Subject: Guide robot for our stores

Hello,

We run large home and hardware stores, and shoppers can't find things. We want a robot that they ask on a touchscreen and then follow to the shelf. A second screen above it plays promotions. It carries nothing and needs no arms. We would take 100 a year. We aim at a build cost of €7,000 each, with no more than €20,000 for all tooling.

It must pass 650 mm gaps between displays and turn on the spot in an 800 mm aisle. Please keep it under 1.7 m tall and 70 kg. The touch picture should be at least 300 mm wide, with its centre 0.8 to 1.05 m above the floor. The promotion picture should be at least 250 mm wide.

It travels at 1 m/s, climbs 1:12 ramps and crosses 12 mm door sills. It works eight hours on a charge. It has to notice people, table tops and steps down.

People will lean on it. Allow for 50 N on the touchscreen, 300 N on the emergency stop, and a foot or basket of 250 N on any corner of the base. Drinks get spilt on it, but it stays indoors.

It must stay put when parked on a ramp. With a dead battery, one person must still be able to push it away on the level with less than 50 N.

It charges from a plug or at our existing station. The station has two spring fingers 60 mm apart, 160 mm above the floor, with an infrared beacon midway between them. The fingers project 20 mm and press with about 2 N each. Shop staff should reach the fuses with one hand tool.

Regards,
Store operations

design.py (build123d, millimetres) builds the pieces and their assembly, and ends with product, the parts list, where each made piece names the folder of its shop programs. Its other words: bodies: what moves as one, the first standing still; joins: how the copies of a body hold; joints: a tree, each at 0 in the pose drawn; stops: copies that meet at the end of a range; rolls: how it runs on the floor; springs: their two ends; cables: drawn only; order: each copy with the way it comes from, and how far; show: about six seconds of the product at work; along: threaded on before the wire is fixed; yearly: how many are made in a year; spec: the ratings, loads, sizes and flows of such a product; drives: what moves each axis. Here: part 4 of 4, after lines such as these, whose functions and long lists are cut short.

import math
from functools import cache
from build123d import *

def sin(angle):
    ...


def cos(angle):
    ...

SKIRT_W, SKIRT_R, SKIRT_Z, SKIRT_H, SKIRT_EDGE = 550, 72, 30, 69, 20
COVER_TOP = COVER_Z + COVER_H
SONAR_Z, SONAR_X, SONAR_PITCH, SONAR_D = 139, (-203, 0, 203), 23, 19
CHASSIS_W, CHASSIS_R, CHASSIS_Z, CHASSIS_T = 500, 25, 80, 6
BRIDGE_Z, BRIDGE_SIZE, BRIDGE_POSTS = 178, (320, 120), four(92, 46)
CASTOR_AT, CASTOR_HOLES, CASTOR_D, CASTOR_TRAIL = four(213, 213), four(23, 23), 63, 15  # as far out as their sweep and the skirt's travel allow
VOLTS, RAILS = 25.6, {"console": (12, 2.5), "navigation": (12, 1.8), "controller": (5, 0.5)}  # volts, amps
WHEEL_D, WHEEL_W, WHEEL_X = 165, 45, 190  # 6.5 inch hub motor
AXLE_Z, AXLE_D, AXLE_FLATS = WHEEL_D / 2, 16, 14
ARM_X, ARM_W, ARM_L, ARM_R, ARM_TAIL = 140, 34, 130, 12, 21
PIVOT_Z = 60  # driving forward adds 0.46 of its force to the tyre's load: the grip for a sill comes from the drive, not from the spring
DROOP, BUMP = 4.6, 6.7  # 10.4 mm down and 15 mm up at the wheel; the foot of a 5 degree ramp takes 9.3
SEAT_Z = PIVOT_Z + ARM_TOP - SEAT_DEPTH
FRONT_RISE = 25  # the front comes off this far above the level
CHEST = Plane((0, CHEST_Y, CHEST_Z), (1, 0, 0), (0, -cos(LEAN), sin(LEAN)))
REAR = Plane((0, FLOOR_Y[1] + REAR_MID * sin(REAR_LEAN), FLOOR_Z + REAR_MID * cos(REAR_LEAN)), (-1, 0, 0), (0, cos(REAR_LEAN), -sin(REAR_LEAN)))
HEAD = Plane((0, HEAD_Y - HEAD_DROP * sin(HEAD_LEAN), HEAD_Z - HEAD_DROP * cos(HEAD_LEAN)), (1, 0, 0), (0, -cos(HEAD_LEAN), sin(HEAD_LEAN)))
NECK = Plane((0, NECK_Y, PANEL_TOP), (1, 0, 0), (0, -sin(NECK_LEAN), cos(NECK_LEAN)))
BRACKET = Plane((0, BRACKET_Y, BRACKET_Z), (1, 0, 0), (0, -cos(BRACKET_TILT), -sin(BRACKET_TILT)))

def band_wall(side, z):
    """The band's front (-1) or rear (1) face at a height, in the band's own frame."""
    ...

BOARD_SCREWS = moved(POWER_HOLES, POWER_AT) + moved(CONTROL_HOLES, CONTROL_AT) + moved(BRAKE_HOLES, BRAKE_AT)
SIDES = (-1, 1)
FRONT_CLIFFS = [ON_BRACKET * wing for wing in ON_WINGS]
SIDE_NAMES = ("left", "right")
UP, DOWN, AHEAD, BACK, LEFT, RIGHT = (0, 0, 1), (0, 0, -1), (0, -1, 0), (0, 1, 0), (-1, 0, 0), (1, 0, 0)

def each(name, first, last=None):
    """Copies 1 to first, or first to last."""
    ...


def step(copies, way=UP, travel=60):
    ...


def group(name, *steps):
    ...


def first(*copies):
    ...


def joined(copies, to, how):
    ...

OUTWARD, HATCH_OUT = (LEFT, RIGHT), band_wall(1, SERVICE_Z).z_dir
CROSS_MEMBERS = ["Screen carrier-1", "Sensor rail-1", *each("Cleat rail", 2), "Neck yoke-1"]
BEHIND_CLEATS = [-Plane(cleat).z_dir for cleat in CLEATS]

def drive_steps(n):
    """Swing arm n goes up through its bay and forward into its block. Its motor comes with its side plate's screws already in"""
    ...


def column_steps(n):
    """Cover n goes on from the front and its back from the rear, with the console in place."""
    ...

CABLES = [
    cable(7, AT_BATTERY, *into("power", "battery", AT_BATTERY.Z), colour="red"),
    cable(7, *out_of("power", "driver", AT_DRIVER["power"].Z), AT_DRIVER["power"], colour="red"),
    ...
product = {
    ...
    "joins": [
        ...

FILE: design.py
        # self-clinching parts: the sheet flows into their grooves, which aren't drawn
        *joined(each("Tray standoff", 8) + each("Clinch nut", 5, 8), "Board tray-1", "press"),
        *joined(each("Speaker stud", 4) + each("Clinch nut", 3, 4), "Left wall-1", "press"),
        *joined(each("Speaker stud", 5, 8) + each("Clinch nut", 2), "Right wall-1", "press"),
        *joined(each("Head standoff", 4), "Head plate-1", "press"),
        # knurled inserts, melted in; drawn smooth
        *[[f"Head insert-{n}", f"Head boss-{n}", "press"] for n in range(1, 5)],
        *[[f"Hatch insert-{n}", f"Hatch jamb-{(n + 1) // 2}", "press"] for n in range(1, 5)],
        *[[f"Cleat insert-{n}", f"Panel cleat-{n}", "press"] for n in range(1, 7)],
        *[[f"Column insert-{n}", f"Column guide-{(n + 1) // 2}", "press"] for n in range(1, 9)],
        # TIG fillet welds
        *[[member, f"{wall} wall-1", "weld"] for member in ("Console floor-1", *CROSS_MEMBERS) for wall in ("Left", "Right")], ["Stop seat-1", "Neck yoke-1", "weld"],
        *joined(["Neck foot-1", "Neck rib-1", "Neck plate-1"], "Neck post-1", "weld"),
        # ABS cement, on bare faces
        *joined(["Left trim-1", "Right trim-1", "Bottom trim-1", *each("Panel cleat", 6)], "Console panel-1", "glue"),
        *joined(each("Panel cleat", 3), "Left trim-1", "glue"), *joined(each("Panel cleat", 4, 6), "Right trim-1", "glue"),
        *joined(each("Head boss", 4), "Head shell-1", "glue"), *joined(each("Hatch jamb", 2), "Band-1", "glue"),
        *[[f"Column {part}-{n}", f"Column {to}-{(n + 1) // 2}", "glue"] for part, to in (("guide", "cover"), ("tongue", "back")) for n in range(1, 5)],
        # the chest face comes out with its monitor; adhesive tape, which isn't drawn
        ["Chest face-1", "Chest monitor-1", "glue"], ["Screen gasket-1", "Chest face-1", "glue"], ["Sensor gasket-1", "Microphone array-1", "glue"],
        ["Head glass-1", "Head shell-1", "glue"], ["Head face-1", "Head glass-1", "glue"], ["Lid rim-1", "Bay lid-1", "glue"],
        *[[f"Rest pad-{n}", f"Cover rest-{n}", "glue"] for n in range(1, 9)],
        *joined(each("Droop pad", 2), "Chassis plate-1", "glue"), *joined(["Battery pad-1", *each("Motor tie", 2)], "Spring bridge-1", "glue"),
        *[[f"Column tie-{n}", f"Column core-{(n + 1) // 2}", "glue"] for n in range(1, 5)],
        *joined(each("Antenna", 2), "Rear cover-1", "glue"), ["Neck pad-1", "Neck yoke-1", "glue"],
        # bedded in silicone
        *joined(each("Sonar", 3), "Band-1", "glue"),
    ],
    # At the low end of its range a wheel reaches 10 mm into a dip in the floor
    "joints": [
        *[{"name": f"{side} suspension", "type": "hinge", "on": "frame", "moves": f"{side} arm", "at": [k * ARM_X, -ARM_L, PIVOT_Z], "axis": RIGHT, "range": [-DROOP, BUMP]}
          for k, side in zip(SIDES, SIDE_NAMES)],
        *[{"name": f"{side} wheel", "type": "hinge", "on": f"{side} arm", "moves": f"{side} wheel", "at": [k * WHEEL_X, 0, AXLE_Z], "axis": RIGHT} for k, side in zip(SIDES, SIDE_NAMES)],
        *[{"name": f"castor swivel {n}", "type": "hinge", "on": "frame", "moves": f"castor fork {n}", "at": [x, y, CHASSIS_Z - 11], "axis": UP} for n, (x, y) in enumerate(CASTOR_AT, 1)],
        *[{"name": f"castor wheel {n}", "type": "hinge", "on": f"castor fork {n}", "moves": f"castor wheel {n}", "at": [x, y + CASTOR_TRAIL, CASTOR_D / 2], "axis": RIGHT}
          for n, (x, y) in enumerate(CASTOR_AT, 1)],
    ],
    "stops": [{"joint": f"{side} suspension", "at": angle, "between": [f"Swing arm-{n}", f"{stop}-{n}"]}
              for n, side in enumerate(SIDE_NAMES, 1) for angle, stop in ((BUMP, "Bump stop"), (-DROOP, "Droop pad"))],
    "springs": [{"copy": f"Wheel spring-{n}", "from": [f"{side} arm", [k * ARM_X, 0, SEAT_Z]], "to": ["frame", [k * ARM_X, 0, BRIDGE_Z]]}
                for n, (k, side) in enumerate(zip(SIDES, SIDE_NAMES), 1)],
    # Direct drive; 700 degrees a second is 1 m/s. The controller allows that only forward, where lidar, cliff sensors and both depth cameras have seen the way
    # clear from the floor to the robot's height, and starts at 1 m/s2 at most. In reverse, and within 0.3 m of anything, it creeps at 0.08 m/s, from which it
    # stops inside the bumper's stroke. Down a ramp, which its map marks, it keeps to 0.3 m/s.
    "drives": [{"joint": f"{side} wheel", "by": [f"Hub stator-{n}", f"Hub magnets-{n}"], "rated": 5, "peak": 12, "speed": 700, "brake": True} for n, side in enumerate(SIDE_NAMES, 1)],
    "rolls": {"along": AHEAD, "wheels": [[f"{side} wheel", f"Tyre-{n}"] for n, side in enumerate(SIDE_NAMES, 1)] + [[f"castor wheel {n}", f"Castor wheel-{n}"] for n in range(1, 5)]},
    "cables": CABLES,
    # The welded frames are coated before anything is fitted to them, and the leads are laid as the work goes up; no step says so
    "order": [
        first("Chassis plate-1"),
        step(each("Chassis grommet", 6) + each("Droop pad", 2) + each("Skirt mount", 4)),
        *drive_steps(1), *drive_steps(2),
        *[step([f"Castor {part}-{n}" for part in ("plate", "fork", "wheel")], DOWN) for n in range(1, 5)],
        step(each("Castor screw", 16), DOWN, 80),
        step("Ballast-1", DOWN, 100), step(each("Ballast screw", 4), DOWN, 80),
        step(each("Cliff sensor", 3, 4) + each("Bumper switch", 6), DOWN),
        step(each("Cliff screw", 5, 8) + each("Bumper screw", 12), DOWN),
        step(each("Bridge post", 4) + each("Band post", 4) + each("Deck post", 6) + each("Wheel spring", 2) + each("Board spacer", len(BOARD_SCREWS)), UP, 100),
        step(each("Bridge screw", 4) + each("Band screw", 4) + each("Deck screw", 6), DOWN, 80),
        group("bridge", first("Spring bridge-1"), step(each("Plate grommet", 2) + each("Motor tie", 2)), step([*each("Spring guide", 2), *each("Stop post", 2), "Battery pad-1"], DOWN),
              step(each("Guide screw", 4)), step(each("Bump stop", 2), DOWN)),
        step("@bridge", UP, 130), step(each("Bridge screw", 5, 8)),
        step(["Motor driver-1", "Power board-1", "Controller board-1", "Brake board-1", "Reserve pack-1"], UP, 160),
        step(each("Unit screw", 4) + each("Unit screw", 9, 10) + each("Board screw", len(BOARD_SCREWS))),
        step("Battery-1", DOWN, 180), step("Battery tray-1", DOWN, 80), step(each("Tray screw", 4), DOWN),
        step("Skirt-1", UP, 220), step(each("Shell washer", 4)), step(each("Skirt screw", 4)),
        group("lid", first("Bay lid-1"), step("Lid rim-1", UP, 20)), step("@lid"),
        *[group(f"jamb {n}", first(f"Hatch jamb-{n}"), step(each("Hatch insert", 2 * n - 1, 2 * n), HATCH_OUT, 15)) for n in (1, 2)],
        group("band", first("Band-1"), step(each("Sonar", 3), -band_wall(-1, SONAR_Z).z_dir, 30), *[step(f"@jamb {n}", -HATCH_OUT, 20) for n in (1, 2)]),
        step("@band", UP, 160), step(each("Shell washer", 5, 8)), step(each("Band screw", 5, 8)),
        group("hatch", first("Hatch-1"), step([*each("Dock contact", 2), "Dock receiver-1", "Key switch-1", "Charge socket-1"], HATCH_OUT, 40), step("Contact block-1", -HATCH_OUT, 30),
              step(each("Contact washer", 2), -HATCH_OUT, 20), step([*each("Contact nut", 2), "Key nut-1", "Socket nut-1", "Receiver nut-1"], -HATCH_OUT, 35),
              step(each("Contact nut", 3, 4), -HATCH_OUT, 20)),
        step("@hatch", HATCH_OUT), step(each("Shell washer", 29, 32), HATCH_OUT, 20), step(each("Hatch screw", 4), HATCH_OUT, 20),
        group("deck", first("Deck-1"), step(each("Plate grommet", 3, 6) + each("Cover post", 4) + each("Cover rest", 8) + each("Column core", 2) + ["Navigation computer-1"]),
              step([*each("Cover screw", 4), *each("Rest screw", 8), *each("Core screw", 4), "Lidar-1"], DOWN), step(each("Lidar screw", 4) + each("Unit screw", 5, 8) + each("Rest pad", 8)),
              step(each("Column tie", 4), AHEAD, 20)),
        step("@deck"), step(each("Deck screw", 7, 12)),
        step("Base cover-1", UP, 400), step(each("Shell washer", 9, 12)), step(each("Cover screw", 5, 8)),
        group("left wall", first("Left wall-1"), step(each("Speaker stud", 4), LEFT, 15), step(each("Clinch nut", 3, 4), -REAR.z_dir, 10)),
        group("right wall", first("Right wall-1"), step(each("Speaker stud", 5, 8), RIGHT, 15), step(each("Clinch nut", 2), -REAR.z_dir, 10)),
        group("bracket", first("Sensor bracket-1"), step("Depth camera-1", BRACKET.z_dir, 30), step(each("Depth camera screw", 2), -BRACKET.z_dir, 15),
              *[step(copies, Plane(sensor).z_dir, 20) for n, sensor in enumerate(FRONT_CLIFFS, 1) for copies in (f"Cliff sensor-{n}", each("Cliff screw", 2 * n - 1, 2 * n))]),
        group("console", first("Console floor-1"), step("@left wall", LEFT), step(CROSS_MEMBERS, RIGHT), step("@right wall", RIGHT), step("Stop seat-1", UP, 20),
              step([*each("Plate grommet", 7, 9), "Neck pad-1"], UP, 20), step("@bracket", DOWN), step(each("Bracket screw", 2), DOWN),
              step("Speaker-1", RIGHT), step("Speaker-2", LEFT), step(each("Speaker nut", 4), RIGHT, 40), step(each("Speaker nut", 5, 8), LEFT, 40),
              step("Release button-1", LEFT, 40), step("Release nut-1", RIGHT, 40),
              step("Face camera-1", CHEST.z_dir), step("Microphone array-1", CHEST.z_dir), step(each("Strip screw", 4), -CHEST.z_dir, 20), step("Sensor gasket-1", CHEST.z_dir, 20)),
        step("@console"), step(each("Core screw", 5, 8), UP, 40),
        *column_steps(1), *column_steps(2), step(each("Shell washer", 13, 20), BACK, 20), step(each("Column screw", 8), BACK, 20),
        *[group(f"cleat {n}", first(f"Panel cleat-{n}"), step(f"Cleat insert-{n}", way, 15)) for n, way in enumerate(BEHIND_CLEATS, 1)],
        group("front", first("Console panel-1"), step("Bottom trim-1", -CHEST.y_dir, 40), step("Left trim-1", LEFT), step("Right trim-1", RIGHT),
              *[step(f"@cleat {n}", OUTWARD[n <= 3], 20) for n in range(1, 7)]),
        step("@front", (0, -cos(FRONT_RISE), sin(FRONT_RISE)), 160),
        # these six screws come in through the open rear, and are drawn tight once monitor and neck have centred the front
        *[{"put": [f"{name}-{n}", f"{name}-{n + 3}"], "path": [list(60 * way), (0, 340, 0)]} for n, way in enumerate(BEHIND_CLEATS[:3], 1) for name in ("Trim washer", "Trim screw")],
        step("Chest camera-1", CHEST.z_dir), step(each("Chest camera screw", 2), -CHEST.z_dir, 20),
        group("monitor", first("Chest monitor-1"), step("Chest face-1", CHEST.z_dir), step("Screen gasket-1", -CHEST.z_dir)),
        step("@monitor", CHEST.z_dir), step(each("Monitor screw", 4), -CHEST.z_dir, 30),
        step("Stop gasket-1", UP, 20), step("Stop button-1"), step("Stop nut-1", DOWN, 50),
        group("neck", first("Neck post-1"), step("Neck rib-1", NECK.z_dir, 110), step("Neck foot-1", DOWN), step("Neck plate-1", HEAD.z_dir), step("Neck cover-1", -NECK.z_dir, 320)),
        step("@neck", NECK.z_dir), step(each("Neck screw", 4), DOWN, 40),
        step("Head back-1", HEAD.z_dir),  # it hangs loose on the neck until the head screws are in
        group("head plate", first("Head plate-1"), step(each("Head standoff", 4), -HEAD.z_dir, 25)),
        step("@head plate", HEAD.z_dir), step(each("Neck screw", 5, 8), HEAD.z_dir),
        step("Head display-1", HEAD.z_dir), step(each("Module screw", 9, 12), HEAD.z_dir),
        group("head shell", first("Head shell-1"), step(each("Head boss", 4), -HEAD.z_dir), step(each("Head insert", 4), -HEAD.z_dir, 15), step("Head glass-1", HEAD.z_dir),
              step("Head face-1", HEAD.z_dir)),
        step("@head shell", HEAD.z_dir), step(each("Shell washer", 21, 24), -HEAD.z_dir, 20), step(each("Head screw", 4), -HEAD.z_dir, 20),
        group("board tray", first("Board tray-1"), step(each("Tray standoff", 8) + each("Clinch nut", 5, 8), -REAR.z_dir, 15),
              step([*each("Tray grommet", 6), *each("Rear post", 4), "Display computer-1", "Amplifier-1", "Fan-1"], REAR.z_dir),
              step(each("Cover screw", 9, 12), -REAR.z_dir, 20), step(each("Module screw", 8) + each("Fan screw", 4), REAR.z_dir)),
        step("@board tray", REAR.z_dir), step(each("Board tray screw", 4), REAR.z_dir),
        group("rear cover", first("Rear cover-1"), step(each("Antenna", 2), -REAR.z_dir)),
        step("@rear cover", REAR.z_dir), step(each("Shell washer", 25, 28), REAR.z_dir), step(each("Cover screw", 13, 16), REAR.z_dir),
    ],
    "show": [
        {"light": True, "seconds": 0.5},
        {"move": {"roll": 600}, "seconds": 2},
        {"move": {"left suspension": BUMP, "right suspension": BUMP}, "seconds": 0.6},
        {"move": {"left suspension": 0, "right suspension": 0}, "seconds": 0.6},
        {"move": {f"castor swivel {n}": 180 for n in range(1, 5)}, "seconds": 0.8},
        {"move": {"roll": 0}, "seconds": 2},
    ],
    "spec": {
        "size": [SKIRT_W, SKIRT_W, 1504],
        "grams": 67000,
        "volts": VOLTS,
        "run_hours": 8,  # at 64 W on average, with idle screens dimmed
        "loads": [{"on": "Chest monitor-1", "newtons": 50, "way": list(-CHEST.z_dir)}, {"on": "Stop button-1", "newtons": 300, "way": list(DOWN)},
                  {"on": "Base cover-1", "newtons": 250, "way": list(DOWN), "at": [190, -190, COVER_TOP]}],
    },
}
